We equip and service small workshops that build and repair battery packs, where nickel strip is still welded by hand.
We ask for the design of an automatic, single-sided spot welding machine for packs of cylindrical cells.

1. Volume: 120 machines a year.
2. It welds nickel strip up to 0.3 mm thick, on packs 55 to 125 mm tall.
3. Working travel is 500 mm across and 400 mm in depth, at up to 600 mm/s, with 30 kg of fixture and pack. It returns to a point within 0.05 mm. At 20 mm pitch, the best rate is 0.5 s a point.
4. Weld current is 5000 A. The force of each electrode can be set from 30 to 50 N at the weld. No pulse may fire unless both electrodes press on the work.
5. One fixture comes with each machine, for at least 200 cells of size 18650 at 20 mm pitch, up to 65.2 mm long (IEC 61960). Both faces are welded without restacking the cells.
6. An operator changes the pack height without tools in under 5 minutes. Electrodes are changed from the front.
7. Each site has 380 V three-phase with neutral and earth, fused at 10 A, and compressed air at 0.4 to 0.6 MPa. Rated input is 2 kW.
8. The body fits a bay of 900 x 900 mm, 1650 mm high. Fittings such as hinges, latches, caps, screw heads, wheels and connectors may stand out by up to 25 mm.
9. The machine weighs at most 175 kg with its fixture, for our van lifts. Two people roll it into place, where it then stands firm.
10. Loading is through an open front. Reaching in or opening a guard stops motion and welding, with distances to ISO 13855. Loss of air must not drop the electrodes.

The designer's answer:

**What has to move, and how far**

The electrodes must reach every point of a 500 x 400 mm field inside a 900 mm body. A fixed head over a table that moves both ways fails on width: a 616 mm table with 500 mm of travel sweeps 1116 mm. A bridge that travels over a fixed table would fit, but it needs guiding and driving at both ends. Its weld cables must also follow 400 mm more. At 50 mm2 a copper cable has 0.34 mΩ/m, so the pair loses 2 x 0.4 x 0.34 mΩ x 5000 A = 1.4 V of the few volts available.

So the table carries the pack front to back (Y), and the head crosses a fixed bridge (X). With Y at zero the table stands fully forward for loading.

**One linear module, used twice**

X and Y share one design. A 16 mm ball screw of 20 mm lead turns at 1800 rpm for 600 mm/s; a 10 mm lead would need 3600 rpm, where a stepper has little torque left. The motor is a closed-loop NEMA 23 stepper of 2 N m, with about 0.7 N m left at 1800 rpm. That gives 2π x 0.7 x 0.9 / 0.02 = 198 N.

Y moves about 41 kg, and the screw and rotor act like 6 kg more. At 2 m/s2 this takes 47 x 2 = 94 N, or about 140 N with friction. X carries under 10 kg.

A pair of 7001 angular-contact bearings fixes the motor end, and a 6000 floats at the tail. From full speed, 500 N of peak braking stops Y in 0.5 x 47 x 0.6² / 500 = 17 mm. The limit switch trips 2 mm past the travel and the buffers stand at 20 mm, so a loaded table would stop 1 mm short of them, which 2 ms of delay uses up. Nor is it shown that the motor can brake that hard at 1800 rpm: with 198 N it would take 43 mm. Unless a test shows more, the overrun must grow or the motor be stronger.

Both bases are sawn from one aluminium extrusion, 753 and 653 mm long, about 169 m a year. Rail seats and shoulders are milled afterwards. A fixed cover runs between the slider's wings and keeps spatter off the screw.

**Holding up a wide table**

The Y module alone would take 113 N of electrode force up to 316 mm off its centre, on rails 82 mm apart. A third rail on a milled riser, 300 mm to the right of the module, carries that side.

Module and riser stand on bare seats milled into the deck in one set-up. Each is located by one dowel in a round hole and one in a slot, since two round holes 350 or 530 mm apart would not reliably accept two fixed dowels. The riser is dialled parallel before it is tightened.

**Getting down through the fixture's lid**

Raised tips clear the lid by 12 mm, and the strip lies 10.2 mm below the lid's top. The tips therefore travel 22.2 mm before contact. The stroke is 25 mm, which leaves 2.8 mm for the electrodes to yield.

Air is on site, so a short cylinder drives the ram. Each electrode has its own 3 N/mm spring, preloaded by a knob from 15 to 48 N. The last 2.8 mm adds 8.4 N, so the weld sees 23 to 56 N. Both springs together need 113 N. A 20 mm bore gives 314 x 0.4 = 126 N at the lowest pressure. That leaves 26 N for friction with both electrodes at 50 N, but only 13 N at the top setting. A 16 mm bore gives 80 N and fails. A pilot check valve holds the ram up if air is lost.

Pack height changes only with the job, so a motorised axis isn't justified. The head hangs on an M8 screw with a knurled knob, and a thumb screw locks it.

**No pulse without contact**

A pin on each electrode slide frees a light beam after 1.5 mm of yield. The switch is on only when its beam is free, so dirt or a dead emitter blocks the pulse. An interlock board puts both switches in series with the controller's signal.

The holders are milled copper, nickel plated, and insulated from the slides by laminate plates and plastic bushes. They stand 2 mm apart with a 1 mm laminate leaf between. Each is slit so that two front screws clamp a bought 3 mm electrode. The tips are off centre, so turning the electrodes sets the gap between 2.7 and 5.5 mm.

**Keeping the 5000 A path short**

In the cabinet, the transformer would add 3.4 V of loss for every metre of cable pair. It stands with the weld supply on a shelf behind the bridge. At the far end of X, with the head at its lowest, the cable clips are 406 mm apart in a straight line; 600 mm of cable leaves room for its arch.

**A fixture that works either way up**

Base and lid are phenolic laminate, which insulates and mills cleanly. Both have 22 x 12 windows, seats and strip grooves, so the fixture is turned over with the pack inside. There is 66.0 mm between the seat floors. The longest cell with two strips takes 65.2 + 0.6 = 65.8 mm.

A twin-rod air clamp pushes the fixture onto a fence with 160 N. Friction can't hold 30 kg along Y under peak braking (30 x 500 / 47 = 319 N), so a tapered pin on the clamp enters a hardened bush at half height. Fixtures of other heights need a bush 42.5 mm above whichever face is down.

**Cabinet and hood against the mass limit**

The frame is welded 40 x 40 x 1.5 steel tube with 1 mm panels. The 8 mm deck is aluminium: 17.5 kg, where steel would weigh 51 kg. The hood is slotted aluminium profile, sawn and drilled in jigs, with acrylic panes. Sheet parts are laser-cut, and plates that carry guides are milled. At 120 machines a year, none of these needs a mould or press tool.

**Guarding an open front**

A light curtain stands between the front posts, and coded switches watch the four hood doors. The beams that riser, table plate and fixture handle cross are blanked, which leaves slits of 35, 16 and 26 mm. Any trip blocks the pulse, raises the head, leaves the clamp shut and brakes both axes. Only the emergency stop also drops the contactors. The drives' logic stays powered through every stop, so no new homing is needed.

The head is about 260 mm behind the beams. The table's front edge stands 31 mm out through them, and the fixture's front wall is only 12 mm behind. A curtain further forward would stand outside the hood. That can't stay: a porch must close in the deck ahead of the hood, with doors that open for loading only at a standstill and must be locked again before axes or ram can move. The table's front edge lies 70 mm behind the deck's and can overrun by 20 mm, which leaves 50 mm for the porch's frame and doors. A table 60 mm deeper would run 10 mm out past the deck. Does the buyer accept a front that is open only for loading?

**Leads, assembly and service**

Head leads and hoses run in a chain of 50 mm pitch, and the clamp's hoses in one of 25 mm. Cabinet leads lie in slotted duct and tied looms.

The backplate is wired on the bench and lowered in, and its looms are tied before the deck closes the cabinet. Then come the Y module and table, bridge, X module, head, hood, weld supply, panes and doors. The tail bearing is pressed on before the thrust bearings go in, so the pressing force never passes through their balls.

**Check against the brief**

- **Strip of 0.3 mm at 5000 A:** the supply is rated for it, but not shown to drive it through the cables. Each is about 1 m long, so the pair alone takes 3.4 V. The transformer's voltage under load and the cables' heating at 0.5 s a point must be worked out before release; weld strength is to be tested.
- **Pack height:** met, 50 to 140 mm. A fixture for 125 mm packs passes 17 mm under the beam; one for 140 mm has only 2 mm.
- **Travel:** met by the axes, 500 x 400 mm, though the last 93 mm of Y lies ahead of the table plate. The porch leaves no room for work there, so at most 400 - 93 = 307 mm of the depth can be welded. Across, the open clamp's pad stands 25 mm inside the end of X and leaves at most 475 mm. Unless the buyer accepts this smaller field, table, clamp and front must be laid out afresh.
- **Speed with 30 kg:** met by calculation, 140 N against 198 N.
- **Return within 0.05 mm:** to be tested; one encoder count is 0.005 mm.
- **0.5 s a point:** to be tested. Two strokes of 0.125 s and a 0.2 s move leave 0.05 s for pulse and valve, and the weld supply's cap allows that rate only up to 0.5 x 1250 = 625 J of input a point.
- **Electrode force and pulse interlock:** met, 23 to 56 N, with both switches in series.
- **Fixture:** met, 264 cells. The longest have 0.2 mm of end play, which the tolerances of wall and both seats together must not use up.
- **Height change:** tool-free; 55 to 125 mm takes 56 turns, to be timed.
- **Electrode change from the front:** met, with the head parked at the right end of X, beside the fixture, since an electrode must drop 26 mm to leave its holder and the lid is only 12 mm below the tips.
- **Supply:** met, with a cap. The weld supply alone is rated at 2 kW, and drives and controls come on top: 480 + 120 = 600 W, or about 0.71 kW of input at 85% efficiency. So the controller holds the weld supply to a mean input of 1.25 kW, and the sum is 1.96 kW. It reckons each pulse's energy from the weld schedule, at full voltage and with losses, and delays the next pulse to suit, which may slow the welding.
- **Size:** met in width and depth, with a mains plug that stands out up to 76 mm from its inlet; missed in height on the feet. On its wheels the body is 900 x 900 x 1649.5 mm, so the hood's posts must be shortened by what the feet lift. Hinges add 10 mm a side, and a castor wheel can swing 10.5 mm past the front or rear. On the rear panel's face the inlets would stand out by 14 mm and leave only 11 mm for the plug and for the hose's bend. Both therefore sit in a welded sheet recess, 110 mm deep. With the 25 mm allowed outside, and less the inlet's own 14 mm, that gives 121 mm: 76 mm for the plug and 45 mm for its cord's bend.
- **Mass:** missed, at an estimated 199 kg with the fixture. Lifting off the fixture, weld supply and transformer brings it to about 172 kg for the van, to be weighed, since only 3 kg is spare. The porch adds to both figures, so it must lift off too. Does the buyer accept these loads apart, or must 24 kg and the porch's own mass come out of frame, deck and hood?
- **Rolling and standing:** met, with four 130 kg castors, of which two on a diagonal carry about 199 / 2 = 100 kg each if another hangs free, and four screw-down feet.
- **Stop on opening a guard or reaching in:** met for the hood doors; missed at the front, where a hand can pass the blanked slits unseen.
- **ISO 13855:** missed for table and fixture at the front; for the head, stopping time is to be tested. Nor is it shown at the left hood door: the table runs 78 mm inside it, and while Y brakes for 47 x 0.6 / 500 = 0.056 s a hand goes 1600 x 0.056 = 90 mm. That door must stay locked until standstill, unless measured times allow otherwise.
- **Loss of air:** met by the check valve.

Two burdens remain for the shop: 46 kinds of screw, and many pieces that only their screws locate.

I haven't yet put the porch into the model that follows: its frame, doors, locks and lift-off fixings have still to be worked out. It holds up the release, and so do Y's braking, the weld cables' voltage and heating, the hood's height and the left hood door's lock. The front doors, the smaller field and the mass wait for the buyer's answer.

design.py (build123d, millimetres) builds the pieces and their assembly, and ends with product, the parts list, where each made piece names the folder of its shop programs. Its other words: bodies: what moves as one, the first standing still; joins: how the copies of a body hold; joints: a tree, each at 0 in the pose drawn; stops: copies that meet at the end of a range; loops: pins that close a linkage; couples: gears, screws, belts and cables; followers: pushed along until they touch; springs: their two ends; cables: drawn only; order: each copy with the way it comes from, and how far; show: about six seconds of the product at work; carries: the load of its use; yearly: how many are made in a year; spec: the ratings, loads, sizes and flows of such a product; drives: what moves each axis; tools: tool points with their payload. Part 1 of 6:

FILE: design.py
"""Single-sided CNC spot welder for packs of cylindrical cells."""
import functools
import math
from collections import defaultdict, namedtuple
from contextlib import contextmanager

from build123d import *


LEFT, RIGHT = Vector(-1, 0, 0), Vector(1, 0, 0)
FRONT, BACK = Vector(0, -1, 0), Vector(0, 1, 0)
DOWN, UP = Vector(0, 0, -1), Vector(0, 0, 1)
BOTH = (-1, 1)

# Metric screws
PITCH = {2: 0.4, 3: 0.5, 4: 0.7, 5: 0.8, 6: 1, 8: 1.25, 16: 2}
CLEAR = {2: 2.4, 3: 3.4, 4: 4.5, 5: 5.5, 6: 6.6, 8: 9}
COUNTERBORE = {2: 4.4, 3: 6, 4: 7.5, 5: 9.5, 6: 11, 8: 14}
CAP_HEAD = {2: (3.8, 1.5), 3: (5.5, 2.5), 4: (7, 3), 5: (8.5, 4), 6: (10, 5), 8: (13, 6)}  # ISO 4762: head, key
BUTTON_HEAD = {3: (5.7, 2), 4: (7.6, 2.5), 5: (9.5, 3), 6: (10.5, 4), 8: (14, 5)}  # ISO 7380: head, key
CLINCH_HOLE, STANDOFF_D = 5.4, 4.2  # self-clinching nut M4 and standoff M3
SUNK_HEAD = 2.24  # ISO 10642: head over thread
PIN_D, PIN_L, PIN_PRESS, PIN_DEPTH = 4, 12, 3.98, 7  # ISO 2338 dowels: pressed into one piece, an H7 fit in the other
PIN_SLOT_L, PIN_SLOT_W = PIN_D + 2, PIN_D + 0.03  # the second dowel of a pair lies in a slot that points at the first
LEAD_IN = 0.5

# Cabinet
WIDTH, DEPTH = 900, 900
HALF = WIDTH / 2
TUBE, TUBE_WALL, TUBE_R = 40, 1.5, 2
SPAN = WIDTH - 2 * TUBE
POST_X = HALF - TUBE / 2
CLEARANCE, FRAME_LO, FRAME_HI = 100, 110, 710
OPENING_H = FRAME_HI - FRAME_LO - 2 * TUBE
OPENING_Z = (FRAME_LO + FRAME_HI) / 2
PANEL_H = OPENING_H  # the weld gaps above and below are drawn shut
MULLION_Y = 600
SIDE_PANEL_W, FAN_PANEL_W = MULLION_Y - 1.5 * TUBE, DEPTH - MULLION_Y - 1.5 * TUBE
BEARER_YS = (280, 520)
CORNER_W, CORNER_D, CORNER_T = 210, 110, FRAME_LO - CLEARANCE
FOOT_AT, CASTOR_AT = (60, 75), (168, 55)  # from the cabinet's corner
FOOT_LIFT = 16
CASTOR_HOLES, CASTOR_TRAIL, WHEEL_D, WHEEL_W = (66, 46), 28, 75, 32
SHEET, BRACKET_T, PANEL_LIP = 1, 2, 15
GAP = 2
DOOR_W, DOOR_H, DOOR_LIP = (SPAN - TUBE) / 2 - 2 * GAP, OPENING_H - 2 * GAP, 18
DOOR_X = TUBE / 2 + GAP + DOOR_W / 2
PIVOT_IN, PIVOT_Y, PIVOT_D = 20, 8, 6
LATCH_X, LATCH_Z, LATCH_CUT, SPINDLE_UP = 76, 400, (23, 77), 26
CAM_GRIP, CAM_T = TUBE + 0.8, 3  # play for weld and coat
FAN, FAN_HOLES = 120, 105
INLETS = {"mains": (350, -150, 20), "air": (350, -200, 12)}  # x, height from the panel's middle, thread
RECESS, RECESS_DEPTH, RECESS_AT = 150, 110, (330, -175)  # keeps plug, cord and hose within 25 of the rear panel
TAB, TAB_T, TAB_YS = 40, 6, (150, 420, 730)
TAB_X = SPAN / 2 - TAB / 2
DECK_T, MAT_T = 8, 2
DECK = FRAME_HI + DECK_T
SKIMMED, SKIM_RUN_OUT = 0.5, 12  # milled off the guides' seats
TRACK_Z = DECK - SKIMMED
GROMMETS, GROMMET_D = ((385, 574), (-70, 825), (267, 570), (389, 839), (-389, 839)), 36

# Hood: 40 x 40 profile, slot 8
PROFILE, SLOT, SLOT_LIP, CORE, KEY_HOLE = 40, 8.2, 4.3, 12, 7  # the 5 mm key is 5.8 across its corners
HOOD_FRONT, HOOD_TOP = 95, 1648
POST_H = HOOD_TOP - DECK
FRONT_POST_Y, MID_POST_Y, REAR_POST_Y = HOOD_FRONT + PROFILE / 2, 630, DEPTH - PROFILE / 2
SILL_Z, MID_RAIL_Z, LINTEL_Z, TOP_RAIL_Z = DECK + PROFILE / 2, 1092, 1360, HOOD_TOP - PROFILE / 2
SIDE_RAIL_Y = HOOD_FRONT + PROFILE
SIDE_RAIL_L = REAR_POST_Y - FRONT_POST_Y - PROFILE
MID_RAIL_L = REAR_POST_Y - MID_POST_Y - PROFILE
MID_POST_H = TOP_RAIL_Z - SILL_Z - PROFILE
LOW_BAY, HIGH_BAY = MID_RAIL_Z - SILL_Z - PROFILE, TOP_RAIL_Z - MID_RAIL_Z - PROFILE
LOW_BAY_Z, HIGH_BAY_Z = (MID_RAIL_Z + SILL_Z) / 2, (TOP_RAIL_Z + MID_RAIL_Z) / 2
SILL_SCREW_YS = (200, 520, 820)
GUSSET, GUSSET_T, GUSSET_Y = 30, 4, 185
MOTOR_NOTCH_X, MOTOR_NOTCH = (-182, -110), 19  # in the rear sill
PANE, PANE_SCREW = 4, 12
STILE_W, STILE_T, GROOVE, PORT_X, LEAF_SCREW = 30, 12, 8, 18, 9
HINGE_H, HINGE_PITCH, KNUCKLE, LEAF_T, LEAF_WALL = 50, 30, 10, 4, 6
PULL_IN, PULL_CUT, PULL_PITCH, PULL_LIP = 58, (33, 87), 100, 8
HoodDoor = namedtuple("HoodDoor", "w h y z hinge_in")
BIG_DOOR = HoodDoor(MID_POST_Y - FRONT_POST_Y - PROFILE - 2 * GAP, MID_POST_H - 2 * GAP, MID_POST_Y - PROFILE / 2 - GAP, (SILL_Z + TOP_RAIL_Z) / 2, 114)
SMALL_DOOR = HoodDoor(MID_RAIL_L - 2 * GAP, HIGH_BAY - 2 * GAP, REAR_POST_Y - PROFILE / 2 - GAP, HIGH_BAY_Z, 95)
CATCH_Z = 1560
ROOF_T, ROOF_LAP, ROOF_SCREW_X, ROOF_SCREW_YS = 1.5, 30, 250, (280, 720)
FASCIA_H, FASCIA_Z = TOP_RAIL_Z - LINTEL_Z - PROFILE, (TOP_RAIL_Z + LINTEL_Z) / 2
FASCIA_T, FASCIA_LIP, FASCIA_SCREW_X = 1.5, 30, 300
SCREEN_Z, SCREEN_CUT = 1523, (192, 138)  # 7 inch panel
BUTTON_Z, SELECTOR_Z, BUTTON_PITCH, BUTTON_HOLE = 1415, 1480, 70, 22.3  # IEC 60947-5-1
LAMP_PITCH = 580
CURTAIN_LO, CURTAIN_HI = DECK + MAT_T + GAP, LINTEL_Z - PROFILE / 2 - GAP  # from the mat to the lintel
CURTAIN_Z, CURTAIN_PITCH, CURTAIN_T, BEAMS_AHEAD = (CURTAIN_LO + CURTAIN_HI) / 2, 400, 12, 14  # the beams pass ahead of fixture and Y module
TRUNK_W, TRUNK_D, TRUNK_WALL = 25, 40, 1.5

# Linear modules: x along the screw, y across, z up from the base
X_TRAVEL, Y_TRAVEL, LEAD = 500, 400, 20
LIMIT_TRIP, OVERRUN = 2, 20  # from each end of the travel to its limit switch and to its buffers; a full fixture brakes in 17
MODULE_W, MODULE_H, MODULE_FLOOR, RAIL_SEAT, WALL_H, MODULE_WALL = 135, 56, 5, 8, 49, 3
COVER_W, COVER_T, END_T = 96, 3, 12
COVER_Z = MODULE_H - COVER_T
SCREW_Z, RAIL_Y = 29, 41
DATUM_H, SEAT_EDGE = 2, 59.5  # each rail's shoulder, and where its milled seat ends
SIDE_SLOT_W, SIDE_SLOT_D = 4, 3
SLIDER_L, SLIDER_W, SLIDER_TOP, WING_W, WING_TOP, BLOCK_X = 120, 118, 51, 10, 59, 31
WING_Y = (SLIDER_W - WING_W) / 2
SHORT_BUFFER, LONG_BUFFER, BUFFER_D, BUFFER_Y, BUFFER_Z = 8, 20, 16, 34, 41
SLIDER_HOME = SHORT_BUFFER + OVERRUN + SLIDER_L / 2
HOUSING_X = SHORT_BUFFER + SLIDER_L + 2 * OVERRUN + LONG_BUFFER  # beyond the travel
HOUSING_T, HOUSING_SCREW_Y, COVER_SCREW_Y, RETAINER_HOLES = 20, 53, 24, (34, 28)
HOUSING_PIN_Y, END_PINS = 44, [(s * 54, RAIL_SEAT / 2) for s in BOTH]
DEAD_LENGTH = HOUSING_X + HOUSING_T + 45
THRUST_SEAT, THRUST_PAIR, RETAINER_T = 15.8, 16, 4  # the retainer nips the outer rings
END_SCREWS = [(s * 63.5, z) for s in BOTH for z in (4.5, 45)]
NUT_D, NUT_CIRCLE = 28, 38  # SFU1620 nut
MOTOR, MOTOR_L, MOTOR_PILOT, MOTOR_HOLES = 57, 92, 38.1, 47.14  # NEMA 23
FLAG_X, FLAG_PITCH, BLADE_W, BLADE_AHEAD, SENSOR_Z, SENSOR_PITCH = -54, 6, 22, 3, 29, 19
GUARD_X, GUARD_Z, GUARD_SCREW_XS, GUARD_OFF = (1, 87), (14, 54), (6, 80), 8
Guide = namedtuple("Guide", "name rail_w rail_h pitch m sink w length h across along thread")
GUIDE_15 = Guide("linear guide EG15", 15, 12.5, 60, 4, 5.3, 34, 57, 24, 26, 26, 6)
GUIDE_9 = Guide("miniature linear guide MGN9H", 9, 6.5, 20, 3, 3.5, 20, 40, 10, 15, 16, 3)
GUIDE_7 = Guide("miniature linear guide MGN7H", 7, 4.8, 15, 2, 2.3, 17, 31, 8, 12, 13, 2.5)
BLOCK_TOP = RAIL_SEAT + GUIDE_15.h

# Y axis, table and fixture
TRACK_X, Y_START = 150, 120
RISER_W, RISER_H, RISER_Y, RISER_L, OUTER_RAIL_L = 42, 22, 62, 750, 740
RISER_SCREWS = [(s * 14.5, y) for s in BOTH for y in (75, 375, 675)]
RISER_PINS = [(-14.5, y) for y in (110, 640)]
TABLE_X, TABLE_Y, TABLE_Z, TABLE_T = (-372, 244), (70, 440), 800, 12
TABLE_TOP = TABLE_Z + TABLE_T
SADDLE_Y, SADDLE_L, SADDLE_W, SADDLE_TAPS = 169, 250, 20, (40, 230)
SADDLE_H = TABLE_Z - TRACK_Z - WING_TOP
SPACER_Y, SPACER_L, SPACER_BLOCKS, SPACER_TAPS = 120, 260, (30, 230), (80, 180)
SPACER_H = TABLE_Z - TRACK_Z - RISER_H - GUIDE_15.h
FIXTURE_W, FIXTURE_D, FIXTURE_H, FIXTURE_T, FIXTURE_AT = 476, 304, 85, 12, (-124, 267)
FIXTURE_WALL, WALL_PROUD, WALLS_W, SIDE_WALL_T = 18, 2, 488, 20
SIDE_WALL_X = (WALLS_W - SIDE_WALL_T) / 2
SIDE_WINDOW_Y, SIDE_WINDOW_H = (60, 126), 45
WALL_HEIGHT = FIXTURE_H - 2 * FIXTURE_T
WALL_Y = (FIXTURE_D - FIXTURE_WALL) / 2
WALL_SCREW_XS, SIDE_SCREW_YS, DOWEL_X = (-215, 0, 215), (-50, 50), 180
SIDE_SCREW_X, DOWEL_HOLE = 231, 6.1
COLUMNS, ROWS, CELL_PITCH, WINDOW_D = 22, 12, 20, 13
CELL_D, CELL_H, CELL_SEAT_D, STRIP_T, STRIP_WAY, END_PLAY = 18.4, 65, 18.8, 0.15, 10, 0.2  # 18650 cells
LONGEST_CELL, THICKEST_STRIP = 65.2, 0.3  # an 18650 to IEC 61960, under the heaviest strip that the machine welds
CELL_SEAT = round((LONGEST_CELL + 2 * THICKEST_STRIP + END_PLAY - WALL_HEIGHT) / 2, 2)
HANDLE_PITCH = 94
FENCE_T, FENCE_L, FENCE_H, FENCE_Y, FENCE_PITCH = 10, 280, FIXTURE_T - 1, 270, 240
BACKSTOP_L, BACKSTOP_H, BACKSTOP_X, BACKSTOP_TAPS = 480, 80, -57, (-200, 0, 200)
BACKSTOP_Y = FIXTURE_AT[1] + FIXTURE_D / 2 + FENCE_T / 2
FENCE_X = FIXTURE_AT[0] - FIXTURE_W / 2 - FENCE_T / 2
CLAMP_STROKE, CLAMP_AT, CLAMP_BASE_T, CLAMP_H, CLAMP_L = 30, (162, 232), 10, 38, 55
CLAMP_SCREW_XS, CLAMP_BASE_SCREWS, CLAMP_ROD_Y, CLAMP_PORT_XS = (7, 48), ((65, -17), (65, 48), (10, 70)), 14, (15, 38)
PAD_X, PAD_T, PAD_L, PAD_H, PAD_PITCH, PAD_LIFT = -11, 10, 145, 79, 44, 1  # it passes under the raised tips at the lowest height
NOSE_PIN_D, NOSE_PIN_L, BUSH_D, BUSH_L = 8, 14, 12, 16  # DIN 179 bush
CLAMP_GAP = CLAMP_AT[0] + PAD_X - PAD_T - FIXTURE_AT[0] - WALLS_W / 2  # short of the stroke, so that the pad presses

# Bridge, shelf and weld supply
X_START, BEAM_Y, X_AXIS_Z = -422, 591, 1043  # a fixture 160 high, for 140 mm packs, passes under the bridge
BEAM_L, BEAM_H, BEAM_T = 816, 138, 15
BRIDGE_TOP = X_AXIS_Z + BEAM_H / 2
COLUMN_T, COLUMN_D, COLUMN_SCREW_YS, BEAM_SCREW_ZS = 20, 80, (15, 65), (-45, 45)
COLUMN_X = (BEAM_L - COLUMN_T) / 2
SHELF_T, SHELF_D, SHELF_SCREW_XS, SHELF_NUT_XS = 6, 299, (-370, -200), (-385, -40, 385)
SHELF_TOP = BRIDGE_TOP + SHELF_T
TRAY_X, TRAY_SCREW_XS = (-55, 345), (-30, 150, 320)
Case = namedtuple("Case", "x y w d h")
TRANSFORMER, SUPPLY, CASE_FOOT, CASE_FOOT_IN = Case(-231, 730, 256, 220, 253), Case(213, 732, 384, 224, 272), 4, 35
DUCT_W, DUCT_D, DUCT_H, DUCT_X, DUCT_SCREW_ZS = 44, 60, 235, 386, (50, 200)

# Cable chains: pitch, links in the lower and upper run, height between the two end pins
Chain = namedtuple("Chain", "name pitch lower upper rise m")
CHAIN_BEND, CHAIN_HEIGHT = 45, 0.7  # degrees a link; height over pitch
X_CHAIN, X_CHAIN_AT = Chain("X", 50, 1, 8, 120.5, 4), (20, 563)
Y_CHAIN, Y_CHAIN_AT = Chain("Y", 25, 9, 6, 58.5, 3), (267, 485)

# Head: from a point midway between the electrodes, half-way from the lid to their raised tips
HEAD_AT = (X_START + SLIDER_HOME, 377, 903)
HEIGHT_RANGE, STROKE, FOLLOW_UP = (-15, 75), 25, 6  # the tips clear the lid by 12 and meet the strip after 22
HEAD_W, HEAD_T, HEAD_FRONT, HEAD_BACK, HEAD_LO, HEAD_HI = 76, 8, 50, 135, 68, 231
HEAD_IN = HEAD_W / 2 - HEAD_T
CARRIAGE_T, CARRIAGE_LO, CARRIAGE_HI = 10, 72, 322
CARRIAGE_Y = HEAD_BACK + GUIDE_9.h
TWIN_X = 19
HEIGHT_RAIL_Z, HEIGHT_RAIL_L, HEIGHT_BLOCK_ZS = 122, 180, (160, 205)
STROKE_RAIL_Z, STROKE_RAIL_L, STROKE_BLOCK_Z = 82, 80, 130
FOLLOW_RAIL_Z, FOLLOW_RAIL_L, FOLLOW_BLOCK_Z = 80, 45, 99
SIDE_SCREW_ZS, TOP_SCREW_YS = (78, 125, 222), (65, 120)
TOP_T, BOSS_W, BOSS_Y, BOSS_TOP, CROWN_TOP, CROWN_SCREW_Z = 10, 50, (56, 106), 252, 338, 246.5
CYLINDER_Y, JACK_Y, JACK_T, JACK_SCREW_X, JACK_NUT_D = 80, 118, 8, 9, 12
CYLINDER_NOSE, NOSE_GRIP, NOSE_NUT_ROOM = 22, 10, 40  # ISO 6432
CROWN_W, CROWN_SIDE_Y = BOSS_W + 2 * SHEET + 0.4, 97
LOCK_Y, LOCK_Z, STRIP_SCREW_ZS = 118, 140, (125, 215)
CHAIN_SCREWS = ((-18, 302), (-4, 302))
HEAD_FAN, HEAD_FAN_HOLES, HEAD_FAN_AT, FAN_LEAD_AT = 50, 40, (100, 165), (100, 205)
JUNCTION_AT, JUNCTION_PITCH, JUNCTION_T = (78, 170), 80, 18
WELD_CABLE_D, CLIP_X, CLIP_YS, CLIP_SCREW_AT = 12, 46.5, (133, 146), (116, 208)
ARCH_Z, ARCH_LEAD = 480, 100  # the weld cables' arch springs this high on the head, and this far out of the transformer's clip
RAM_W, RAM_FRONT, RAM_LO, RAM_HI, RAM_ROOF, RAM_WALL, POCKET_W = 70, -9, 78, 163, 12, 8, 22
RAM_BACK = HEAD_FRONT - GUIDE_9.h
POCKET_Y, POCKET_HI = RAM_BACK - RAM_WALL, RAM_HI - RAM_ROOF
FACE_T, FACE_SCREW_Z, STOP_SCREW_YS = 3, 112, (-3, 7)
ARM_W, ARM_Z, ARM_SCREW_ZS, PUSH_ROD_L = 14, (125, 145), (130, 140), 75
FOLLOWER_W, FOLLOWER_FRONT, TONGUE_Y, TONGUE_LO, FLAG_PIN_Z = 19, 3, 14, 47, 120.5
FOLLOWER_BACK = POCKET_Y - GUIDE_7.h
SWITCH_AT = (-3.5, FLAG_PIN_Z)  # the flag pin covers the beam at rest, and leaves it free from 1.5 of follow-up to the stop
SPRING_Y, SPRING_Z, SPRING_D, SPRING_WIRE, SPRING_L, SPRING_FREE = 10, 125, 8, 1.2, 50, 58
SLEEVE_D, SLEEVE_H, SPIGOT_M, SPIGOT_L, STEM_M, STEM_L, KNOB_D, KNOB_H = 16, 22, 14, 10, 10, 23, 24, 25
HOLDER_X, HOLDER_Z, HOLDER_BACK, NOSE_W, NOSE_H, PINCH_GAP, SLIT_END = (1, 42), (30, 68), 12, 18, 18, 0.3, 13
HOLDER_SCREW_ZS, PINCH_X, PINCH_PITCH, LUG_AT = (53, 63), 7.5, 9, (6, 57)
SLEEVE_SEAT_D, SLEEVE_SEAT, POLE_LEAF_T = 5, 3, 1  # the insulating bushes dowel each holder to its follower
ELECTRODE_D, ELECTRODE_L, ELECTRODE_X, TIP_D, TIP_L, TIP_OFFSET, TIP_Z = 3, 50, 2.8, 1.5, 5, 0.7, 6

# Controls, on a backplate at the cabinet's rear
BACKPLATE_W, BACKPLATE_H, BACKPLATE_X, BACKPLATE_HOLES, BAR_W, BAR_T = 610, 500, -35, (520, 360), 30, 4
BACKPLATE_T, BACKPLATE_LIP, AIR_WING = 1.5, 12, (390, -25)  # the wing's outer lower corner; it carries the air parts outside the ducts
DIN_L, DIN_Y, DIN_SCREW_XS = 530, 115, (-230, 0, 230)  # EN 60715 top hat, 35 x 7.5
Device = namedtuple("Device", "x y w h d")
ROW_Y, WIRE_ENTRY = -DIN_Y, 26  # the lower row of devices; from a rail device's nose back to its wire entries
FILTER, CONTROLLER = Device(-185, ROW_Y, 55, 110, 50), Device(150, ROW_Y, 180, 110, 40)
DRIVES = (Device(-120, ROW_Y, 34, 104, 76), Device(-60, ROW_Y, 34, 104, 76))
VALVES, REGULATOR = Device(354, 140, 70, 60, 50), Device(360, 35, 42, 76, 55)
WORK_HOSE_D = 4  # ISO 14743 push-in tube, from the valves to both cylinders
BOARD_W, BOARD_H, BOARD_T, BOARD_HOLES, BOARD_AT, STANDOFF_H = 90, 60, 1.6, (80, 50), (9, ROW_Y), 8.5
EARTH_BAR, EARTH_WAYS, EARTH_PITCH = Device(-235, ROW_Y, 12, 84, 12), 12, 7
DECK_EARTH, SHELF_EARTH = (-330, 420), (-38, 770)
STRAP_BOW = 50  # each cabinet door's earth strap lies in a bow this wide, which pays out as the door opens

# Slotted wiring duct round and between the two rows of devices, and tied looms from there along the frame
WAY_W, WAY_D, WAY_WALL, WAY_SLOT, WAY_PITCH, WAY_ROOT = 40, 60, 1.5, 10, 20, 5
WAY_X, WAY_Y, WAY_SCREWS = 295, (BACKPLATE_H - WAY_W) / 2, (-190, 0, 190)
LID_T, LID_SKIRT, LID_BARB, LID_PLAY = 1.2, 6, 0.5, 0.2
LANE, BEND = 4, 3  # pitch of the leads in a duct; their bend radius in the cabinet, in diameters
MOUNT_W, MOUNT_H, TIE_STUD_FLANGE, TIE_STUD_L, TIE_W, TIE_T = 16, 12, 12, 9, 4.8, 1.2
TIE_LOOPS = {"Large cable tie": 22, "Medium cable tie": 17, "Small cable tie": 4, "Hose tie": 9}
LOOM_Z = FRAME_HI - 30
SIDE_TIE_Y, REAR_TIE_XS, HOSE_TIE_X, FAN_TIE_ZS, FLOOR_TIE_YS = 720, (-310, -190), 320, (580, 470), (580, 690)


# ---------------------------------------------------------------- Features

Bore = namedtuple("Bore", "kind at way d depth through m pitch sink")
Fold = namedtuple("Fold", "start end height t")
DowelSlot = namedtuple("DowelSlot", "at way along depth through")
PIECES, MAKERS = {}, {}
FEATURES = defaultdict(list)  # each piece's holes, dowel slots, folds and outside threads
in_work = []


def piece(name, **entry):
    """Enters a piece in the parts list, with the threads that its function cuts."""
    def enter(function):
        @functools.cache
        @functools.wraps(function)
        def maker():
            in_work.append(FEATURES[name])
            part = function()
            cut_threads = [f for f in in_work.pop() if isinstance(f, Bore) and f.kind in ("tap", "male")]
            if cut_threads:
                entry["threads"] = [{"male": f.kind == "male", "d": f.m, "pitch": f.pitch, "from": f.at, "to": f.at + f.way * f.depth} for f in cut_threads]
            return part
        maker.name = name
        PIECES[name], MAKERS[name] = entry, maker
        return maker
    return enter


def made(name, material, finish):
    return piece(name, folder=name.lower().replace(" ", "_"), material=material, finish=finish)


def bought(name, what, finish, grams, material="steel", **more):
    return piece(name, bought=what, finish=finish, grams=grams, material=material, **more)


def about(size, middle=0):
    return middle - size / 2, middle + size / 2


def corners(dx, dy, middle=(0, 0)):
    return [(x, y) for x in about(dx, middle[0]) for y in about(dy, middle[1])]


def facing(at, z, x=None):
    return Location(Plane(origin=at, x_dir=x, z_dir=z))


def block(xs, ys, zs, mode=Mode.ADD):
    with Locations((min(xs), min(ys), min(zs))):
        Box(*(abs(b - a) for a, b in (xs, ys, zs)), align=Align.MIN, mode=mode)


def rounds(d, length, way, points, mode=Mode.ADD):
    with Locations(*(facing(p, way) for p in points)):
        Cylinder(d / 2, length, align=(Align.CENTER, Align.CENTER, Align.MIN), mode=mode)


def disc(d, zs, mode=Mode.ADD):
    rounds(d, zs[1] - zs[0], UP, [(0, 0, zs[0])], mode)


def slab(xs, ys, zs, r, mode=Mode.ADD, plane=Plane.XY):
    """A block whose edges along the plane's normal are rounded."""
    with BuildSketch(plane.offset(min(zs)), mode=Mode.PRIVATE) as outline:
        with Locations((sum(xs) / 2, sum(ys) / 2)):
            RectangleRounded(abs(xs[1] - xs[0]), abs(ys[1] - ys[0]), r)
    extrude(outline.sketch, abs(zs[1] - zs[0]), dir=plane.z_dir, mode=mode)


def upright_slab(xs, ys, zs, r, mode=Mode.ADD):
    """A block whose edges along y are rounded."""
    slab(xs, zs, (-ys[0], -ys[1]), r, mode, Plane.XZ)


def prism(points, plane, length, mode=Mode.ADD):
    extrude(plane * Face(Wire.make_polygon(points)), length, dir=plane.z_dir, mode=mode)


def bore(kind, d, depth, way, points, through, m=0, pitch=0, sink=0):
    """Holes that enter at the points and run along way. A blind one ends in the drill's point."""
    r = d / 2
    end = depth + (0 if through else {"tap": 3 * pitch, "ream": 1}.get(kind, 0))
    if kind == "tap":
        wall = [(m / 2, 0), (m / 2, depth)] + ([] if through else [(r, depth), (r, end)])
    elif kind == "counterbore":
        wall = [(COUNTERBORE[m] / 2, 0), (COUNTERBORE[m] / 2, sink), (r, sink), (r, end)]
    elif sink:
        wall = [(r + sink, 0), (r, sink), (r, end)]
    else:
        wall = [(r, 0), (r, end)]
    point = 0 if through or kind == "seat" else 0.3 * d
    tool = Solid.revolve(Plane.XZ * Face(Wire.make_polygon([(0, 0), *wall, (0, end + point)])), 360, Axis.Z)
    with Locations(*(facing(p, way) for p in points)):
        add(tool, mode=Mode.SUBTRACT)
    in_work[-1].extend(Bore(kind, Vector(p), way, d, depth, through, m, pitch, sink) for p in points)


def drilled(d, depth, way, points, through=True):
    bore("drill", d, depth, way, points, through)


def reamed(d, depth, way, points, through=True):
    bore("ream", d, depth, way, points, through)


def dowel_slot(depth, way, point, along, through=True):
    """Its flanks hold the dowel sideways and leave it free lengthwise."""
    with BuildSketch(Plane(point, x_dir=along, z_dir=way), mode=Mode.PRIVATE) as outline:
        SlotOverall(PIN_SLOT_L, PIN_SLOT_W)
    extrude(outline.sketch, depth, dir=way, mode=Mode.SUBTRACT)
    in_work[-1].append(DowelSlot(Vector(point), way, along, depth, through))


def seat(d, depth, way, points, through=False, lead_in=0):
    bore("seat", d, depth, way, points, through, sink=lead_in)


def tapped(m, depth, way, points, through=False, pitch=None):
    pitch = pitch or PITCH[m]
    bore("tap", math.ceil(round((m - pitch) * 10, 3)) / 10, depth, way, points, through, m, pitch)


def counterbored(m, depth, sink, way, points):
    bore("counterbore", CLEAR[m], depth, way, points, True, m, sink=sink)


def countersunk(m, depth, way, points):
    bore("countersink", CLEAR[m], depth, way, points, True, m, sink=(SUNK_HEAD * m - CLEAR[m]) / 2)


def stud(m, length, way, at, pitch=None):
    rounds(m, length, way, [at])
    in_work[-1].append(Bore("male", Vector(at), way, m, length, False, m, pitch or PITCH[m], 0))


def flange(start, end, height, t):
    """Folds a sheet that lies on z = 0 up along its edge from start to end (the sheet on the left), inside radius t."""
    start, end = Vector(start), Vector(end)
    along = (end - start).normalized()
    with BuildSketch(Plane(end, x_dir=along.cross(UP), z_dir=-along), mode=Mode.PRIVATE) as section:
        with Locations((0, 2 * t)):
            Circle(2 * t)
            Circle(t, mode=Mode.SUBTRACT)
        Rectangle(2 * t, 2 * t, align=Align.MIN, mode=Mode.INTERSECT)
        with Locations((t, 2 * t)):
            Rectangle(t, height - 2 * t, align=Align.MIN)
    extrude(section.sketch, (end - start).length, dir=-along)
    in_work[-1].append(Fold(start, end, height, t))


def folded(xs, ys, t, front=0, right=0, back=0, left=0):
    """A sheet of these outside sizes, with flanges of the given heights."""
    x0, x1 = xs[0] + 2 * t * bool(left), xs[1] - 2 * t * bool(right)
    y0, y1 = ys[0] + 2 * t * bool(front), ys[1] - 2 * t * bool(back)
    block((x0, x1), (y0, y1), (0, t))
    rim = [(x0, y0), (x1, y0), (x1, y1), (x0, y1), (x0, y0)]
    for start, end, height in zip(rim, rim[1:], (front, right, back, left)):
        if height:
            flange(start, end, height, t)


def tray(w, h, lip, t):
    folded(about(w), about(h), t, lip, lip, lip, lip)


CUT = Mode.SUBTRACT
STEEL, SHEET_STEEL, STAINLESS = "mild steel S235", "steel DC01", "stainless steel 304"
ALUMINIUM, EXTRUDED, LAMINATE = "aluminium 6061-T6", "aluminium 6063-T6", "phenolic laminate"
WHITE, SILVER, BLACK, BLUE = "#e6e5e8 paint", "aluminium", "#161616 anodised", "#0038a8 clear"


# ---------------------------------------------------------------- Cabinet

def frame_tube(length, vent=True):
    """Square tube along z. A tube that is welded shut at both ends has a vent on its +x side."""
    slab(about(TUBE), about(TUBE), about(length), TUBE_R)
    slab(about(TUBE - 2 * TUBE_WALL), about(TUBE - 2 * TUBE_WALL), about(length), TUBE_R - TUBE_WALL, CUT)
    if vent:
        drilled(4, TUBE_WALL, LEFT, [(TUBE / 2, 0, 100)])


@made("Leg", STEEL, WHITE)
def make_leg():
    with BuildPart() as leg:
        frame_tube(FRAME_HI - FRAME_LO, vent=False)
    return leg.part


@made("Frame rail", STEEL, WHITE)
def make_frame_rail():
    with BuildPart() as rail:
        frame_tube(SPAN)
    return rail.part


PIVOT_X = DOOR_X + DOOR_W / 2 - PIVOT_IN


@made("Front rail", STEEL, WHITE)
def make_front_rail():
    with BuildPart() as rail:
        frame_tube(SPAN)
        drilled(PIVOT_D + 0.3, TUBE_WALL, FRONT, [(PIVOT_Y - TUBE / 2, TUBE / 2, s * PIVOT_X) for s in BOTH])
    return rail.part


@made("Mullion", STEEL, WHITE)
def make_mullion():
    with BuildPart() as mullion:
        frame_tube(OPENING_H)
    return mullion.part


@made("Corner plate", STEEL, WHITE)
def make_corner_plate():
    with BuildPart() as plate:
        slab((0, CORNER_W), (0, CORNER_D), (0, CORNER_T), TUBE_R)
        tapped(16, CORNER_T, DOWN, [(*FOOT_AT, CORNER_T)], through=True)
        tapped(6, CORNER_T, DOWN, [(x, y, CORNER_T) for x, y in corners(*CASTOR_HOLES, CASTOR_AT)], through=True)
    return plate.part


@made("Deck tab", STEEL, WHITE)
def make_deck_tab():
    with BuildPart() as tab:
        slab(about(TAB), about(TAB), (0, TAB_T), 2)
        tapped(6, TAB_T, DOWN, [(0, 0, TAB_T)], through=True)
    return tab.part


@made("Door stop", STEEL, WHITE)
def make_door_stop():
    with BuildPart() as stop:
        slab(about(14), about(40), (0, BAR_T), 2)
    return stop.part


@made("Backplate bar", STEEL, WHITE)
def make_backplate_bar():
    with BuildPart() as bar:
        block(about(BAR_W), (-OPENING_H / 2, OPENING_H / 2 - SHEET), (0, BAR_T))
        tapped(4, BAR_T, DOWN, [(0, y, BAR_T) for y in about(BACKPLATE_HOLES[1])], through=True)
    return bar.part


@made("Floor panel", SHEET_STEEL, WHITE)
def make_floor_panel():
    lap, notch = 12, TUBE + 2
    uprights = corners(2 * POST_X, 2 * POST_X) + [(0, -POST_X)] + [(s * POST_X, MULLION_Y - DEPTH / 2) for s in BOTH]
    with BuildPart() as panel:
        with BuildSketch():
            Rectangle(SPAN + 2 * lap, SPAN + 2 * lap)
            with Locations(*uprights):
                Rectangle(notch, notch, mode=CUT)
        extrude(amount=SHEET)
    return panel.part


@made("Side panel", SHEET_STEEL, WHITE)
def make_side_panel():
    with BuildPart() as panel:
        tray(SIDE_PANEL_W - GAP, PANEL_H, PANEL_LIP, SHEET)
    return panel.part


@made("Fan panel", SHEET_STEEL, WHITE)
def make_fan_panel():
    with BuildPart() as panel:
        tray(FAN_PANEL_W - GAP, PANEL_H, PANEL_LIP, SHEET)
        disc(FAN - 4, (0, SHEET), CUT)
        drilled(CLEAR[4], SHEET, UP, corners(FAN_HOLES, FAN_HOLES))
    return panel.part


@made("Rear panel", SHEET_STEEL, WHITE)
def make_rear_panel():
    with BuildPart() as panel:
        tray(SPAN - GAP, PANEL_H, PANEL_LIP, SHEET)
        slab(about(RECESS - 2 * SHEET, RECESS_AT[0]), about(RECESS - 2 * SHEET, RECESS_AT[1]), (0, SHEET), 1, CUT)
    return panel.part


@made("Inlet recess", SHEET_STEEL, WHITE)
def make_inlet_recess():
    """It opens to the rear; its corner seams are welded shut."""
    with BuildPart() as recess:
        tray(RECESS, RECESS, RECESS_DEPTH, SHEET)
        for x, y, m in INLETS.values():
            drilled(m + 0.5, SHEET, UP, [(x - RECESS_AT[0], RECESS_AT[1] - y)])
    return recess.part


def cabinet_door(side):
    with BuildPart() as door:
        tray(DOOR_W, DOOR_H, DOOR_LIP, SHEET)
        slab(about(LATCH_CUT[0], side * (LATCH_X - DOOR_X)), about(LATCH_CUT[1], OPENING_Z - LATCH_Z), (0, SHEET), 2, CUT)
        for s in BOTH:
            drilled(PIVOT_D + 0.3, SHEET, FRONT * s, [(side * (PIVOT_X - DOOR_X), s * DOOR_H / 2, PIVOT_Y)])
    return door.part


@made("Left door", SHEET_STEEL, WHITE)
def make_left_door():
    return cabinet_door(-1)


@made("Right door", SHEET_STEEL, WHITE)
def make_right_door():
    return cabinet_door(1)


PIN_HINGE = "concealed weld-on spring pin hinge 6 mm"


@bought("Pivot housing", PIN_HINGE, WHITE, 20)
def make_pivot_housing():
    with BuildPart() as housing:
        block(about(12), about(2 * (PIVOT_Y - SHEET)), (-40, -6))
        disc(PIVOT_D, (-40, -6), CUT)
    return housing.part


@bought("Pivot pin", PIN_HINGE, "zinc steel", 11)
def make_pivot_pin():
    with BuildPart() as pin:
        disc(PIVOT_D, (-42, 10))
        chamfer(pin.edges().filter_by(GeomType.CIRCLE), 0.8)
    return pin.part


@bought("Pivot washer", "nylon thrust washer 6 x 12", "white plastic", 0.2, "PA6")
def make_pivot_washer():
    with BuildPart() as washer:
        disc(12, (0, GAP))
        disc(PIVOT_D + 0.2, (0, GAP), CUT)
    return washer.part


FLUSH_LATCH = "flush cabinet latch with lever and cam"


@bought("Latch body", FLUSH_LATCH, "dark grey paint", 110, "zinc")
def make_latch_body():
    with BuildPart() as body:
        slab(about(28), (-48, 44), (0, 3), 13)
        slab(about(28), (0, 44), (0, 3), 1.5)
        slab(about(LATCH_CUT[0] - 0.4), about(LATCH_CUT[1] - 0.4), (-18, 0), 2)
        rounds(12.1, 21, DOWN, [(0, SPINDLE_UP, 3)], CUT)
        tapped(4, 9, UP, [(0, -10, -18)])
    return body.part


@bought("Latch yoke", "rear yoke for a flush latch", "zinc steel", 18)
def make_latch_yoke():
    with BuildPart() as yoke:
        block(about(28), about(20), (-20, -SHEET))
        block(about(24), about(20), (-18, 0), CUT)
        drilled(CLEAR[4], 2, UP, [(0, 0, -20)])
    return yoke.part


@bought("Latch lever", FLUSH_LATCH, "stainless steel", 45, "zinc")
def make_latch_lever():
    with BuildPart() as lever:
        slab(about(18), (-64, 12), (3.05, 6), 8.5)
        rounds(12, 1, UP, [(0, -52, 6)])
        block(about(1.5), about(7, -52), (5, 7), CUT)
        disc(12, (-CAM_GRIP, 4))
        disc(16, (-21, -18.05))
        block(about(8), about(8), (0.2 - CAM_GRIP - CAM_T, -CAM_GRIP))
        tapped(5, 13, UP, [(0, 0, 0.2 - CAM_GRIP - CAM_T)])
    return lever.part


@bought("Latch cam", "latch cam 68 mm, square 8", "zinc steel", 30)
def make_latch_cam():
    with BuildPart() as cam:
        slab((-10, LATCH_X - 8), about(18), (0, CAM_T), 4)
        block(about(8.1), about(8.1), (0, CAM_T), CUT)
    return cam.part


CASTOR = "swivel castor 75 mm, polyurethane tread, 130 kg"
AXLE_DROP = CLEARANCE - WHEEL_D / 2


@bought("Castor fork", CASTOR, "blackened steel", 420)
def make_castor_fork():
    cheek = [(-24, -18), (28, -18), (24, -30), (10 - CASTOR_TRAIL, -AXLE_DROP - 10), (-10 - CASTOR_TRAIL, -AXLE_DROP - 10), (-12 - CASTOR_TRAIL, -AXLE_DROP)]
    with BuildPart() as fork:
        slab(about(82), about(64), (-3, 0), 8)
        disc(60, (-21, -3))
        for x in (-WHEEL_W / 2 - 5, WHEEL_W / 2 + 2):
            prism(cheek, Plane.YZ.offset(x), 3)
        rounds(10, 52, RIGHT, [(-26, -CASTOR_TRAIL, -AXLE_DROP)])
        for s in BOTH:
            with BuildSketch(Plane((s * (WHEEL_W / 2 + 5), -CASTOR_TRAIL, -AXLE_DROP), z_dir=RIGHT * s)):
                RegularPolygon(8, 6)
            extrude(amount=6)
        drilled(CLEAR[6], 3, DOWN, corners(*CASTOR_HOLES))
    return fork.part


@bought("Castor wheel", CASTOR, "#7a1c1c plastic", 160, "PA6")
def make_castor_wheel():
    with BuildPart() as wheel:
        disc(WHEEL_D, about(WHEEL_W))
        fillet(wheel.edges().filter_by(GeomType.CIRCLE), 11)
        for z in about(WHEEL_W):
            disc(48, about(4, z), CUT)
        disc(22, about(WHEEL_W + 3.8))
        disc(10.1, about(WHEEL_W + 4), CUT)
    return wheel.part


@bought("Foot pad", "levelling foot M16 x 80", "black plastic", 90, "PA6")
def make_foot_pad():
    with BuildPart() as pad:
        with BuildSketch(Plane.XZ):
            Polygon((0, 0), (40, 0), (40, 7), (34, 15), (18, 27), (0, 27), align=None)
        revolve()
    return pad.part


@bought("Foot stud", "levelling foot M16 x 80", "zinc steel", 190)
def make_foot_stud():
    with BuildPart() as foot:
        with BuildSketch(Plane.XY.offset(27)):
            RegularPolygon(12, 6, major_radius=False)
        extrude(amount=12)
        stud(16, 90, UP, (0, 0, 39))
    return foot.part


def axial_fan(size, depth, holes, m):
    with BuildPart() as fan:
        slab(about(size), about(size), (0, depth), size / 20)
        disc(size - 4, (0, depth), CUT)
        disc(0.38 * size, (0, depth - 1))
        with Locations((0, 0, 1)):
            Box(size - 2, size / 30, 2)
            Box(size / 30, size - 2, 2)
        with Locations((0, 0, depth / 2 + 1)), PolarLocations(0.3 * size, 7):
            Box(0.28 * size, 0.2 * size, 1, rotation=(30, 0, 0))
        drilled(CLEAR[m], depth, UP, corners(holes, holes))
    return fan.part


def wire_guard(size, holes, m, rings, wire):
    reach = holes / math.sqrt(2)
    with BuildPart() as guard:
        with BuildSketch():
            for angle in (45, -45):
                Rectangle(2 * reach, wire, rotation=angle)
            with GridLocations(holes, holes, 2, 2):
                Circle(CLEAR[m] / 2 + wire)
                Circle(CLEAR[m] / 2, mode=CUT)
        extrude(amount=wire)
        with BuildSketch(Plane.XY.offset(wire)):
            for k in range(rings, 0, -1):
                Circle((size / 2 - 1) * k / rings)
                Circle((size / 2 - 1) * k / rings - wire, mode=CUT)
        extrude(amount=wire)
    return guard.part


@bought("Cabinet fan", "fan 120 x 25, 24 V 4 W", "black plastic", 170, "PBT-GF30")
def make_cabinet_fan():
    return axial_fan(FAN, 25, FAN_HOLES, 4)


@bought("Fan guard", "wire fan guard 120", "chrome", 45)
def make_fan_guard():
    return wire_guard(FAN, FAN_HOLES, 4, 7, 1.8)


def bulkhead(m, pitch, way_d, nose):
    with BuildPart() as fitting:
        with BuildSketch():
            RegularPolygon(m / 2 + 2, 6, major_radius=False)
        extrude(amount=5)
        disc(m + 1, (5, nose))
        stud(m, 10, DOWN, (0, 0, 0), pitch)
        disc(way_d, (-10, nose), CUT)
    return fitting.part


def ring_nut(m, pitch, across, height):
    with BuildPart() as nut:
        with BuildSketch():
            RegularPolygon(across / 2, 6, major_radius=False)
        extrude(amount=height)
        tapped(m, height, UP, [(0, 0, 0)], through=True, pitch=pitch)
    return nut.part


@bought("Mains inlet", "round mains inlet 3P+N+PE, 500 V 10 A, M20 bush", "black plastic", 25, "PA6")
def make_mains_inlet():
    return bulkhead(20, 1.5, 11, 14)


@bought("Mains nut", "locknut M20 x 1.5", "black plastic", 3, "PA6")
def make_mains_nut():
    return ring_nut(20, 1.5, 26, 6)


@bought("Air inlet", "push-in bulkhead union 6 mm", "nickel", 18, "brass")
def make_air_inlet():
    return bulkhead(12, 1, 6.2, 14)


@bought("Inlet nut", "locknut M12 x 1", "nickel", 4, "brass")
def make_inlet_nut():
    return ring_nut(12, 1, 17, 4)


def module_feet(travel):
    return [(x, s * 17) for x in (170, travel / 2 + 130, travel + 120) for s in BOTH]


def module_pins(travel):
    """Between the first and between the last two feet."""
    return [(module_feet(travel)[k][0], 0) for k in (0, -1)]


def chain_holes(chain):
    return [(chain.pitch / 2, s * chain.pitch / 5) for s in BOTH]


Y_CHAIN_FOOT = [(Y_CHAIN_AT[0] + across, Y_CHAIN_AT[1] + along) for along, across in chain_holes(Y_CHAIN)]
DECK_SCREWS = [(s * TAB_X, y) for s in BOTH for y in TAB_YS]
COLUMN_PINS = [(s * COLUMN_X, BEAM_Y + BEAM_T + COLUMN_D / 2) for s in BOTH]
TRACK_PINS = [(-TRACK_X, Y_START + x) for x, _ in module_pins(Y_TRAVEL)]
GUSSET_X = (SPAN - PROFILE) / 2

@made("Deck", ALUMINIUM, WHITE)
def make_deck():
    """Both tracks' seats, all dowel holes and the riser's dowel slot are cut in one set-up, and stay bare."""
    track = DECK_T - SKIMMED
    front_pin, rear_pin = ((TRACK_X + x, RISER_Y + y) for x, y in RISER_PINS)
    motor_end = Y_START + Y_TRAVEL + DEAD_LENGTH + END_T + MOTOR_L
    with BuildPart() as deck:
        slab(about(WIDTH), (0, DEPTH), (0, DECK_T), TUBE_R)
        for x, w, front, rear in ((-TRACK_X, MODULE_W, Y_START - END_T, motor_end), (TRACK_X, RISER_W, RISER_Y, RISER_Y + RISER_L)):
            slab(about(w + GAP, x), (front - SKIM_RUN_OUT, rear + SKIM_RUN_OUT), (track, DECK_T), 11, CUT)
        rounds(GROMMET_D, DECK_T, UP, GROMMETS, CUT)
        countersunk(6, DECK_T, DOWN, [(x, y, DECK_T) for x, y in DECK_SCREWS])
        tapped(8, DECK_T, DOWN, [(s * POST_X, y, DECK_T) for s in BOTH for y in SILL_SCREW_YS], through=True)
        tapped(5, DECK_T, DOWN, [(s * GUSSET_X, GUSSET_Y, DECK_T) for s in BOTH], through=True)
        tapped(5, track, DOWN, [(y - TRACK_X, Y_START + x, track) for x, y in module_feet(Y_TRAVEL)], through=True)
        tapped(5, track, DOWN, [(TRACK_X + x, RISER_Y + y, track) for x, y in RISER_SCREWS], through=True)
        reamed(PIN_PRESS, track, DOWN, [(x, y, track) for x, y in TRACK_PINS])
        reamed(PIN_PRESS, DECK_T, DOWN, [(x, y, DECK_T) for x, y in COLUMN_PINS])
        reamed(PIN_D, track, DOWN, [(*front_pin, track)])
        dowel_slot(track, DOWN, (*rear_pin, track), BACK)
        tapped(Y_CHAIN.m, DECK_T, DOWN, [(x, y, DECK_T) for x, y in Y_CHAIN_FOOT], through=True)
        tapped(4, DECK_T, UP, [DECK_EARTH], through=True)
        drilled(CLEAR[8], DECK_T, UP, [(s * COLUMN_X, BEAM_Y + BEAM_T + y) for s in BOTH for y in COLUMN_SCREW_YS])
    return deck.part


@made("Mat", "rubber NBR", "#0f5a4a rubber")
def make_mat():
    with BuildPart() as mat:
        block(about(WIDTH - 2), (1, HOOD_FRONT - 0.5), (0, MAT_T))
        block(about(SPAN - 1), (1, DEPTH - PROFILE - 0.5), (0, MAT_T))
        slab(about(MODULE_W + 2, -TRACK_X), (Y_START - END_T - 1, Y_START + Y_TRAVEL + DEAD_LENGTH + END_T + 1), (0, MAT_T), 1, CUT)
        block(about(MOTOR + 4, -TRACK_X), (Y_START, DEPTH), (0, MAT_T), CUT)
        slab(about(RISER_W + 2, TRACK_X), (RISER_Y - 1, RISER_Y + RISER_L + 1), (0, MAT_T), 1, CUT)
        for s in BOTH:
            slab((s * (COLUMN_X - COLUMN_T / 2 - 1), s * HALF), about(COLUMN_D + 2, BEAM_Y + BEAM_T + COLUMN_D / 2), (0, MAT_T), 1, CUT)
            slab((s * (SPAN / 2 - GUSSET - 1), s * HALF), about(GUSSET + 2, GUSSET_Y), (0, MAT_T), 1, CUT)
        rounds(GROMMET_D + 6, MAT_T, UP, GROMMETS[:3], CUT)
        for x, y in GROMMETS[3:]:
            block(about(GROMMET_D + 8, x), about(GROMMET_D + 8, y), (0, MAT_T), CUT)
        rounds(4, MAT_T, UP, Y_CHAIN_FOOT, CUT)
    return mat.part


def grommet(grip):
    with BuildPart() as part:
        disc(GROMMET_D + 2, (-grip - 2, -grip))
        disc(GROMMET_D, (-grip, 0))
        disc(GROMMET_D + 4, (0, 3))
        disc(GROMMET_D - 4, (-grip - 2, 3), CUT)
    return part.part


@bought("Deck grommet", "rubber grommet for a 36 mm hole, 8 mm plate", "black rubber", 5, "rubber")
def make_deck_grommet():
    return grommet(DECK_T)


@bought("Shelf grommet", "rubber grommet for a 36 mm hole, 6 mm plate", "black rubber", 4, "rubber")
def make_shelf_grommet():
    return grommet(SHELF_T)


# ---------------------------------------------------------------- Controls

def device_screws(device):
    return [(device.x, device.y + s * (device.h / 2 + 6)) for s in BOTH]


def device_case(device):
    """A case with an ear above and below."""
    slab(about(device.w), about(device.h + 24), (0, 2), 2)
    block(about(device.w), about(device.h), (2, device.d))
    drilled(CLEAR[4], 2, UP, device_screws(device._replace(x=0, y=0)))


def terminal_strip(middle, count, z):
    """A plug-in terminal strip along y, on a case's face."""
    block(about(10, middle[0]), about(5 * count + 2, middle[1]), (z, z + 10))
    rounds(3, 6, DOWN, [(middle[0], middle[1] + 5 * k - 2.5 * (count - 1), z + 10) for k in range(count)], CUT)


Duct = namedtuple("Duct", "at along ends screws")  # ends and screws are measured along it; its left is the side away from the devices
TOP_DUCT = Duct(BACK * WAY_Y, RIGHT, (-WAY_X - WAY_W / 2, AIR_WING[0]), (*WAY_SCREWS, VALVES.x))
MIDDLE_DUCT = Duct(Vector(), LEFT, about(2 * WAY_X - WAY_W), WAY_SCREWS)
BOTTOM_DUCT = Duct(FRONT * WAY_Y, LEFT, about(2 * WAY_X + WAY_W), WAY_SCREWS)
SIDE_DUCTS = [Duct(RIGHT * s * WAY_X, FRONT * s, about(2 * WAY_Y - WAY_W), WAY_SCREWS) for s in BOTH]
DUCTS = (TOP_DUCT, MIDDLE_DUCT, BOTTOM_DUCT, *SIDE_DUCTS)
WAY_NUTS = [duct.at + duct.along * x for duct in DUCTS for x in duct.screws]
SCREWED_DEVICES = (FILTER, *DRIVES, CONTROLLER, VALVES, REGULATOR, EARTH_BAR)
BACKPLATE_NUTS = [p for device in SCREWED_DEVICES for p in device_screws(device)] + [(x, DIN_Y) for x in DIN_SCREW_XS] + WAY_NUTS


@made("Backplate", "galvanised steel DX51D", "zinc steel")
def make_backplate():
    (left, right), (low, high) = about(BACKPLATE_W), about(BACKPLATE_H)
    wing_x, wing_y = AIR_WING
    with BuildPart() as plate:
        with BuildSketch() as outline:
            Polygon((left, low), (right, low), (right, wing_y), AIR_WING, (wing_x, high), (left, high), align=None)
            fillet(outline.vertices().group_by(Axis.Y)[1], 4)
        extrude(amount=BACKPLATE_T)
        flange((left, low), (right, low), BACKPLATE_LIP, BACKPLATE_T)
        flange((wing_x, high), (left, high), BACKPLATE_LIP, BACKPLATE_T)
        drilled(5.5, BACKPLATE_T, UP, corners(*BACKPLATE_HOLES))
        drilled(CLINCH_HOLE, BACKPLATE_T, UP, BACKPLATE_NUTS)
        drilled(STANDOFF_D, BACKPLATE_T, UP, corners(*BOARD_HOLES, BOARD_AT))
    return plate.part


@bought("Device rail", "top hat rail EN 60715 35 x 7.5", "zinc steel", 160)
def make_device_rail():
    with BuildPart() as rail:
        block(about(DIN_L), about(27), (0, 7.5))
        block(about(DIN_L), about(35), (6.5, 7.5))
        block(about(DIN_L), about(25), (1, 7.5), CUT)
        drilled(CLEAR[4], 1, UP, [(x, 0) for x in DIN_SCREW_XS])
    return rail.part


def rail_device(w, h, d, poles):
    """A case that clips over the top hat rail, with terminals above and below its nose: screws in front, wire entries toward the ducts."""
    pole_xs = [(k + 0.5) * w / poles - w / 2 for k in range(poles)]
    with BuildPart() as device:
        block(about(w), about(h), (4, d - 12))
        block(about(w), about(min(45, h - 24)), (d - 12, d))
        block(about(w), about(35), (6.5, 7.5), CUT)
        block(about(w), about(34), (4, 7.5), CUT)
        block(about(w), (-21, -19), (4, 20), CUT)
        block(about(w), (-17.5, -15.5), (7.5, 20), CUT)
        for s in BOTH:
            rounds(5, 8, DOWN, [(x, s * (h / 2 - 6), d - 12) for x in pole_xs], CUT)
            rounds(4, 5, FRONT * s, [(x, s * h / 2, d - WIRE_ENTRY) for x in pole_xs], CUT)
    return device.part


RAIL_DEVICES = {
    "Breaker": Device(-214, DIN_Y, 72, 82, 76), "Contactor": Device(-150, DIN_Y, 45, 78, 90), "Second contactor": Device(-102, DIN_Y, 45, 78, 90),
    "Safety relay": Device(-52, DIN_Y, 45, 100, 115), "Motor supply": Device(23, DIN_Y, 85, 125, 130), "Control supply": Device(95, DIN_Y, 40, 125, 118),
    "Fuse row": Device(146, DIN_Y, 48, 72, 56), "Terminal row": Device(212, DIN_Y, 78, 56, 50),
}


@bought("Breaker", "circuit breaker 3P+N C10 with 30 mA residual-current trip, 400 V", "white plastic", 420, "PA6")
def make_breaker():
    return rail_device(*RAIL_DEVICES["Breaker"][2:], 4)


@bought("Contactor", "contactor 4P 18 A with mirror contact, coil 24 V 3 W", "grey plastic", 350, "PA6")
def make_contactor():
    return rail_device(*RAIL_DEVICES["Contactor"][2:], 4)


@bought("Safety relay", "safety relay 24 V 4 W: three two-channel inputs, contactor feedback, instant and delayed outputs", "yellow plastic", 240, "PA6")
def make_safety_relay():
    return rail_device(*RAIL_DEVICES["Safety relay"][2:], 6)


@bought("Motor supply", "power supply 220 V to 48 V 10 A", SILVER, 1400, "aluminium")
def make_motor_supply():
    return rail_device(*RAIL_DEVICES["Motor supply"][2:], 5)


@bought("Control supply", "power supply 220 V to 24 V 5 A", SILVER, 600, "aluminium")
def make_control_supply():
    return rail_device(*RAIL_DEVICES["Control supply"][2:], 3)


@bought("Fuse row", "row of 6 fuse terminals 5 x 20, 24 V, with fuses of 0.5 to 2 A", "black plastic", 100, "PA6")
def make_fuse_row():
    return rail_device(*RAIL_DEVICES["Fuse row"][2:], 6)


@bought("Terminal row", "row of 13 rail terminals 4 mm2", "grey plastic", 130, "PA6")
def make_terminal_row():
    return rail_device(*RAIL_DEVICES["Terminal row"][2:], 13)


def earth_way(k):
    return EARTH_PITCH * (k - (EARTH_WAYS - 1) / 2)


@bought("Earth bar", "earth bar, 12 screw terminals 6 mm2", "brass", 80, "brass")
def make_earth_bar():
    with BuildPart() as bar:
        device_case(EARTH_BAR)
        rounds(4, 8, DOWN, [(0, earth_way(k), EARTH_BAR.d) for k in range(EARTH_WAYS)], CUT)
    return bar.part


@bought("Mains filter", "mains filter 3P+N 400 V 10 A", "zinc steel", 450)
def make_mains_filter():
    with BuildPart() as case:
        device_case(FILTER)
        for s in BOTH:
            terminal_strip((0, s * 38), 5, FILTER.d)
    return case.part


@bought("Stepper drive", "closed-loop stepper drive 48 V 8 A peak, with 24 V logic supply, brake chopper, quick stop and two-channel safe torque off", "black paint", 280, "aluminium")
def make_stepper_drive():
    with BuildPart() as case:
        device_case(DRIVES[0])
        for y in (-34, 0, 34):  # supply and motor; encoder and logic supply; step, direction and stop inputs
            terminal_strip((0, y), 6, DRIVES[0].d)
    return case.part


@bought("Motion controller", "motion controller, 4 axes, 24 inputs, 16 outputs, 24 V 6 W", "dark grey paint", 550)
def make_motion_controller():
    with BuildPart() as case:
        device_case(CONTROLLER)
        for x in (-75, 0, 75):  # axes, outputs, inputs
            terminal_strip((x, 0), 16, CONTROLLER.d)
    return case.part


@bought("Valve block", "manifold with two 5/2 solenoid valves 24 V 3 W and 4 mm push-in outlets, spring return for the stroke and detented for the clamp", SILVER, 380, "aluminium")
def make_valve_block():
    with BuildPart() as valves:
        device_case(VALVES._replace(d=20))
        for x in about(36):
            block(about(18, x), about(VALVES.h - 4), (20, VALVES.d - 8))
        rounds(11, 8, DOWN, [(x, y, VALVES.d) for x, y in corners(36, 20)])
        rounds(WORK_HOSE_D, 7, DOWN, [(x, y, VALVES.d) for x, y in corners(36, 20)], CUT)
    return valves.part


@bought("Filter regulator", "air filter-regulator G1/4 with gauge, 0.4 to 0.6 MPa", "grey plastic", 260, "aluminium")
def make_filter_regulator():
    with BuildPart() as regulator:
        device_case(REGULATOR._replace(d=4))
        block(about(REGULATOR.w), (-8, 18), (4, 45))
        rounds(32, 30, FRONT, [(0, -8, 25)])
        rounds(26, 20, BACK, [(0, 18, 25)])
        rounds(34, 10, DOWN, [(0, 5, REGULATOR.d)])
    return regulator.part


@piece("Standoff", bought="STANDOFF M3x10")
def make_standoff():
    return ring(3, STANDOFF_D, BACKPLATE_T + STANDOFF_H)


@made("Interlock board", "FR4", "green plastic")
def make_interlock_board():
    with BuildPart() as board:
        block(about(BOARD_W), about(BOARD_H), (0, BOARD_T))
        drilled(3.2, BOARD_T, UP, corners(*BOARD_HOLES))
    return board.part


@bought("Earth stud", "earthing weld stud M4 x 10, wide flange", "steel", 1.8)
def make_earth_stud():
    with BuildPart() as part:
        disc(12, (0, 1))
        stud(4, 9, UP, (0, 0, 1))
    return part.part


@bought("Slot earth", "earthing bolt for slot 8, M4, with teeth that cut the anodising", "zinc steel", 6)
def make_slot_earth():
    with BuildPart() as bolt:
        hammer_foot()
        disc(SLOT - 0.3, (-1, 0))
        disc(16, (0, 1))  # a captive washer
        stud(4, 9, UP, (0, 0, 1))
    return bolt.part


@bought("Earth washer", "toothed lock washer DIN 6798 A4.3", "zinc steel", 0.12)
def make_earth_washer():
    with BuildPart() as washer:
        disc(8, (0, 0.5))
        with PolarLocations(4, 11):
            Box(2, 0.5, 2, mode=CUT)
        disc(4.3, (0, 0.5), CUT)
    return washer.part


@bought("Earth lug", "ring terminal M4, 2.5 mm2", "tin", 1, "copper")
def make_earth_lug():
    with BuildPart() as lug:
        disc(9, (0, 1))
        block(about(4), (0, 16), (0, 1))
        disc(4.3, (0, 1), CUT)
    return lug.part


BEAD_Y, BEAD_Z = WAY_W / 2 - LID_T, WAY_D - LID_SKIRT / 2  # the lid's barbs catch under a bead on each finger


def duct_slots(duct):
    first, last = (end / WAY_PITCH for end in duct.ends)
    return [k * WAY_PITCH for k in range(math.ceil(first), math.floor(last) + 1)]


def along_duct(duct, half_section):
    prism(half_section + [(-y, z) for y, z in half_section[::-1]], Plane.YZ.offset(duct.ends[0]), duct.ends[1] - duct.ends[0])
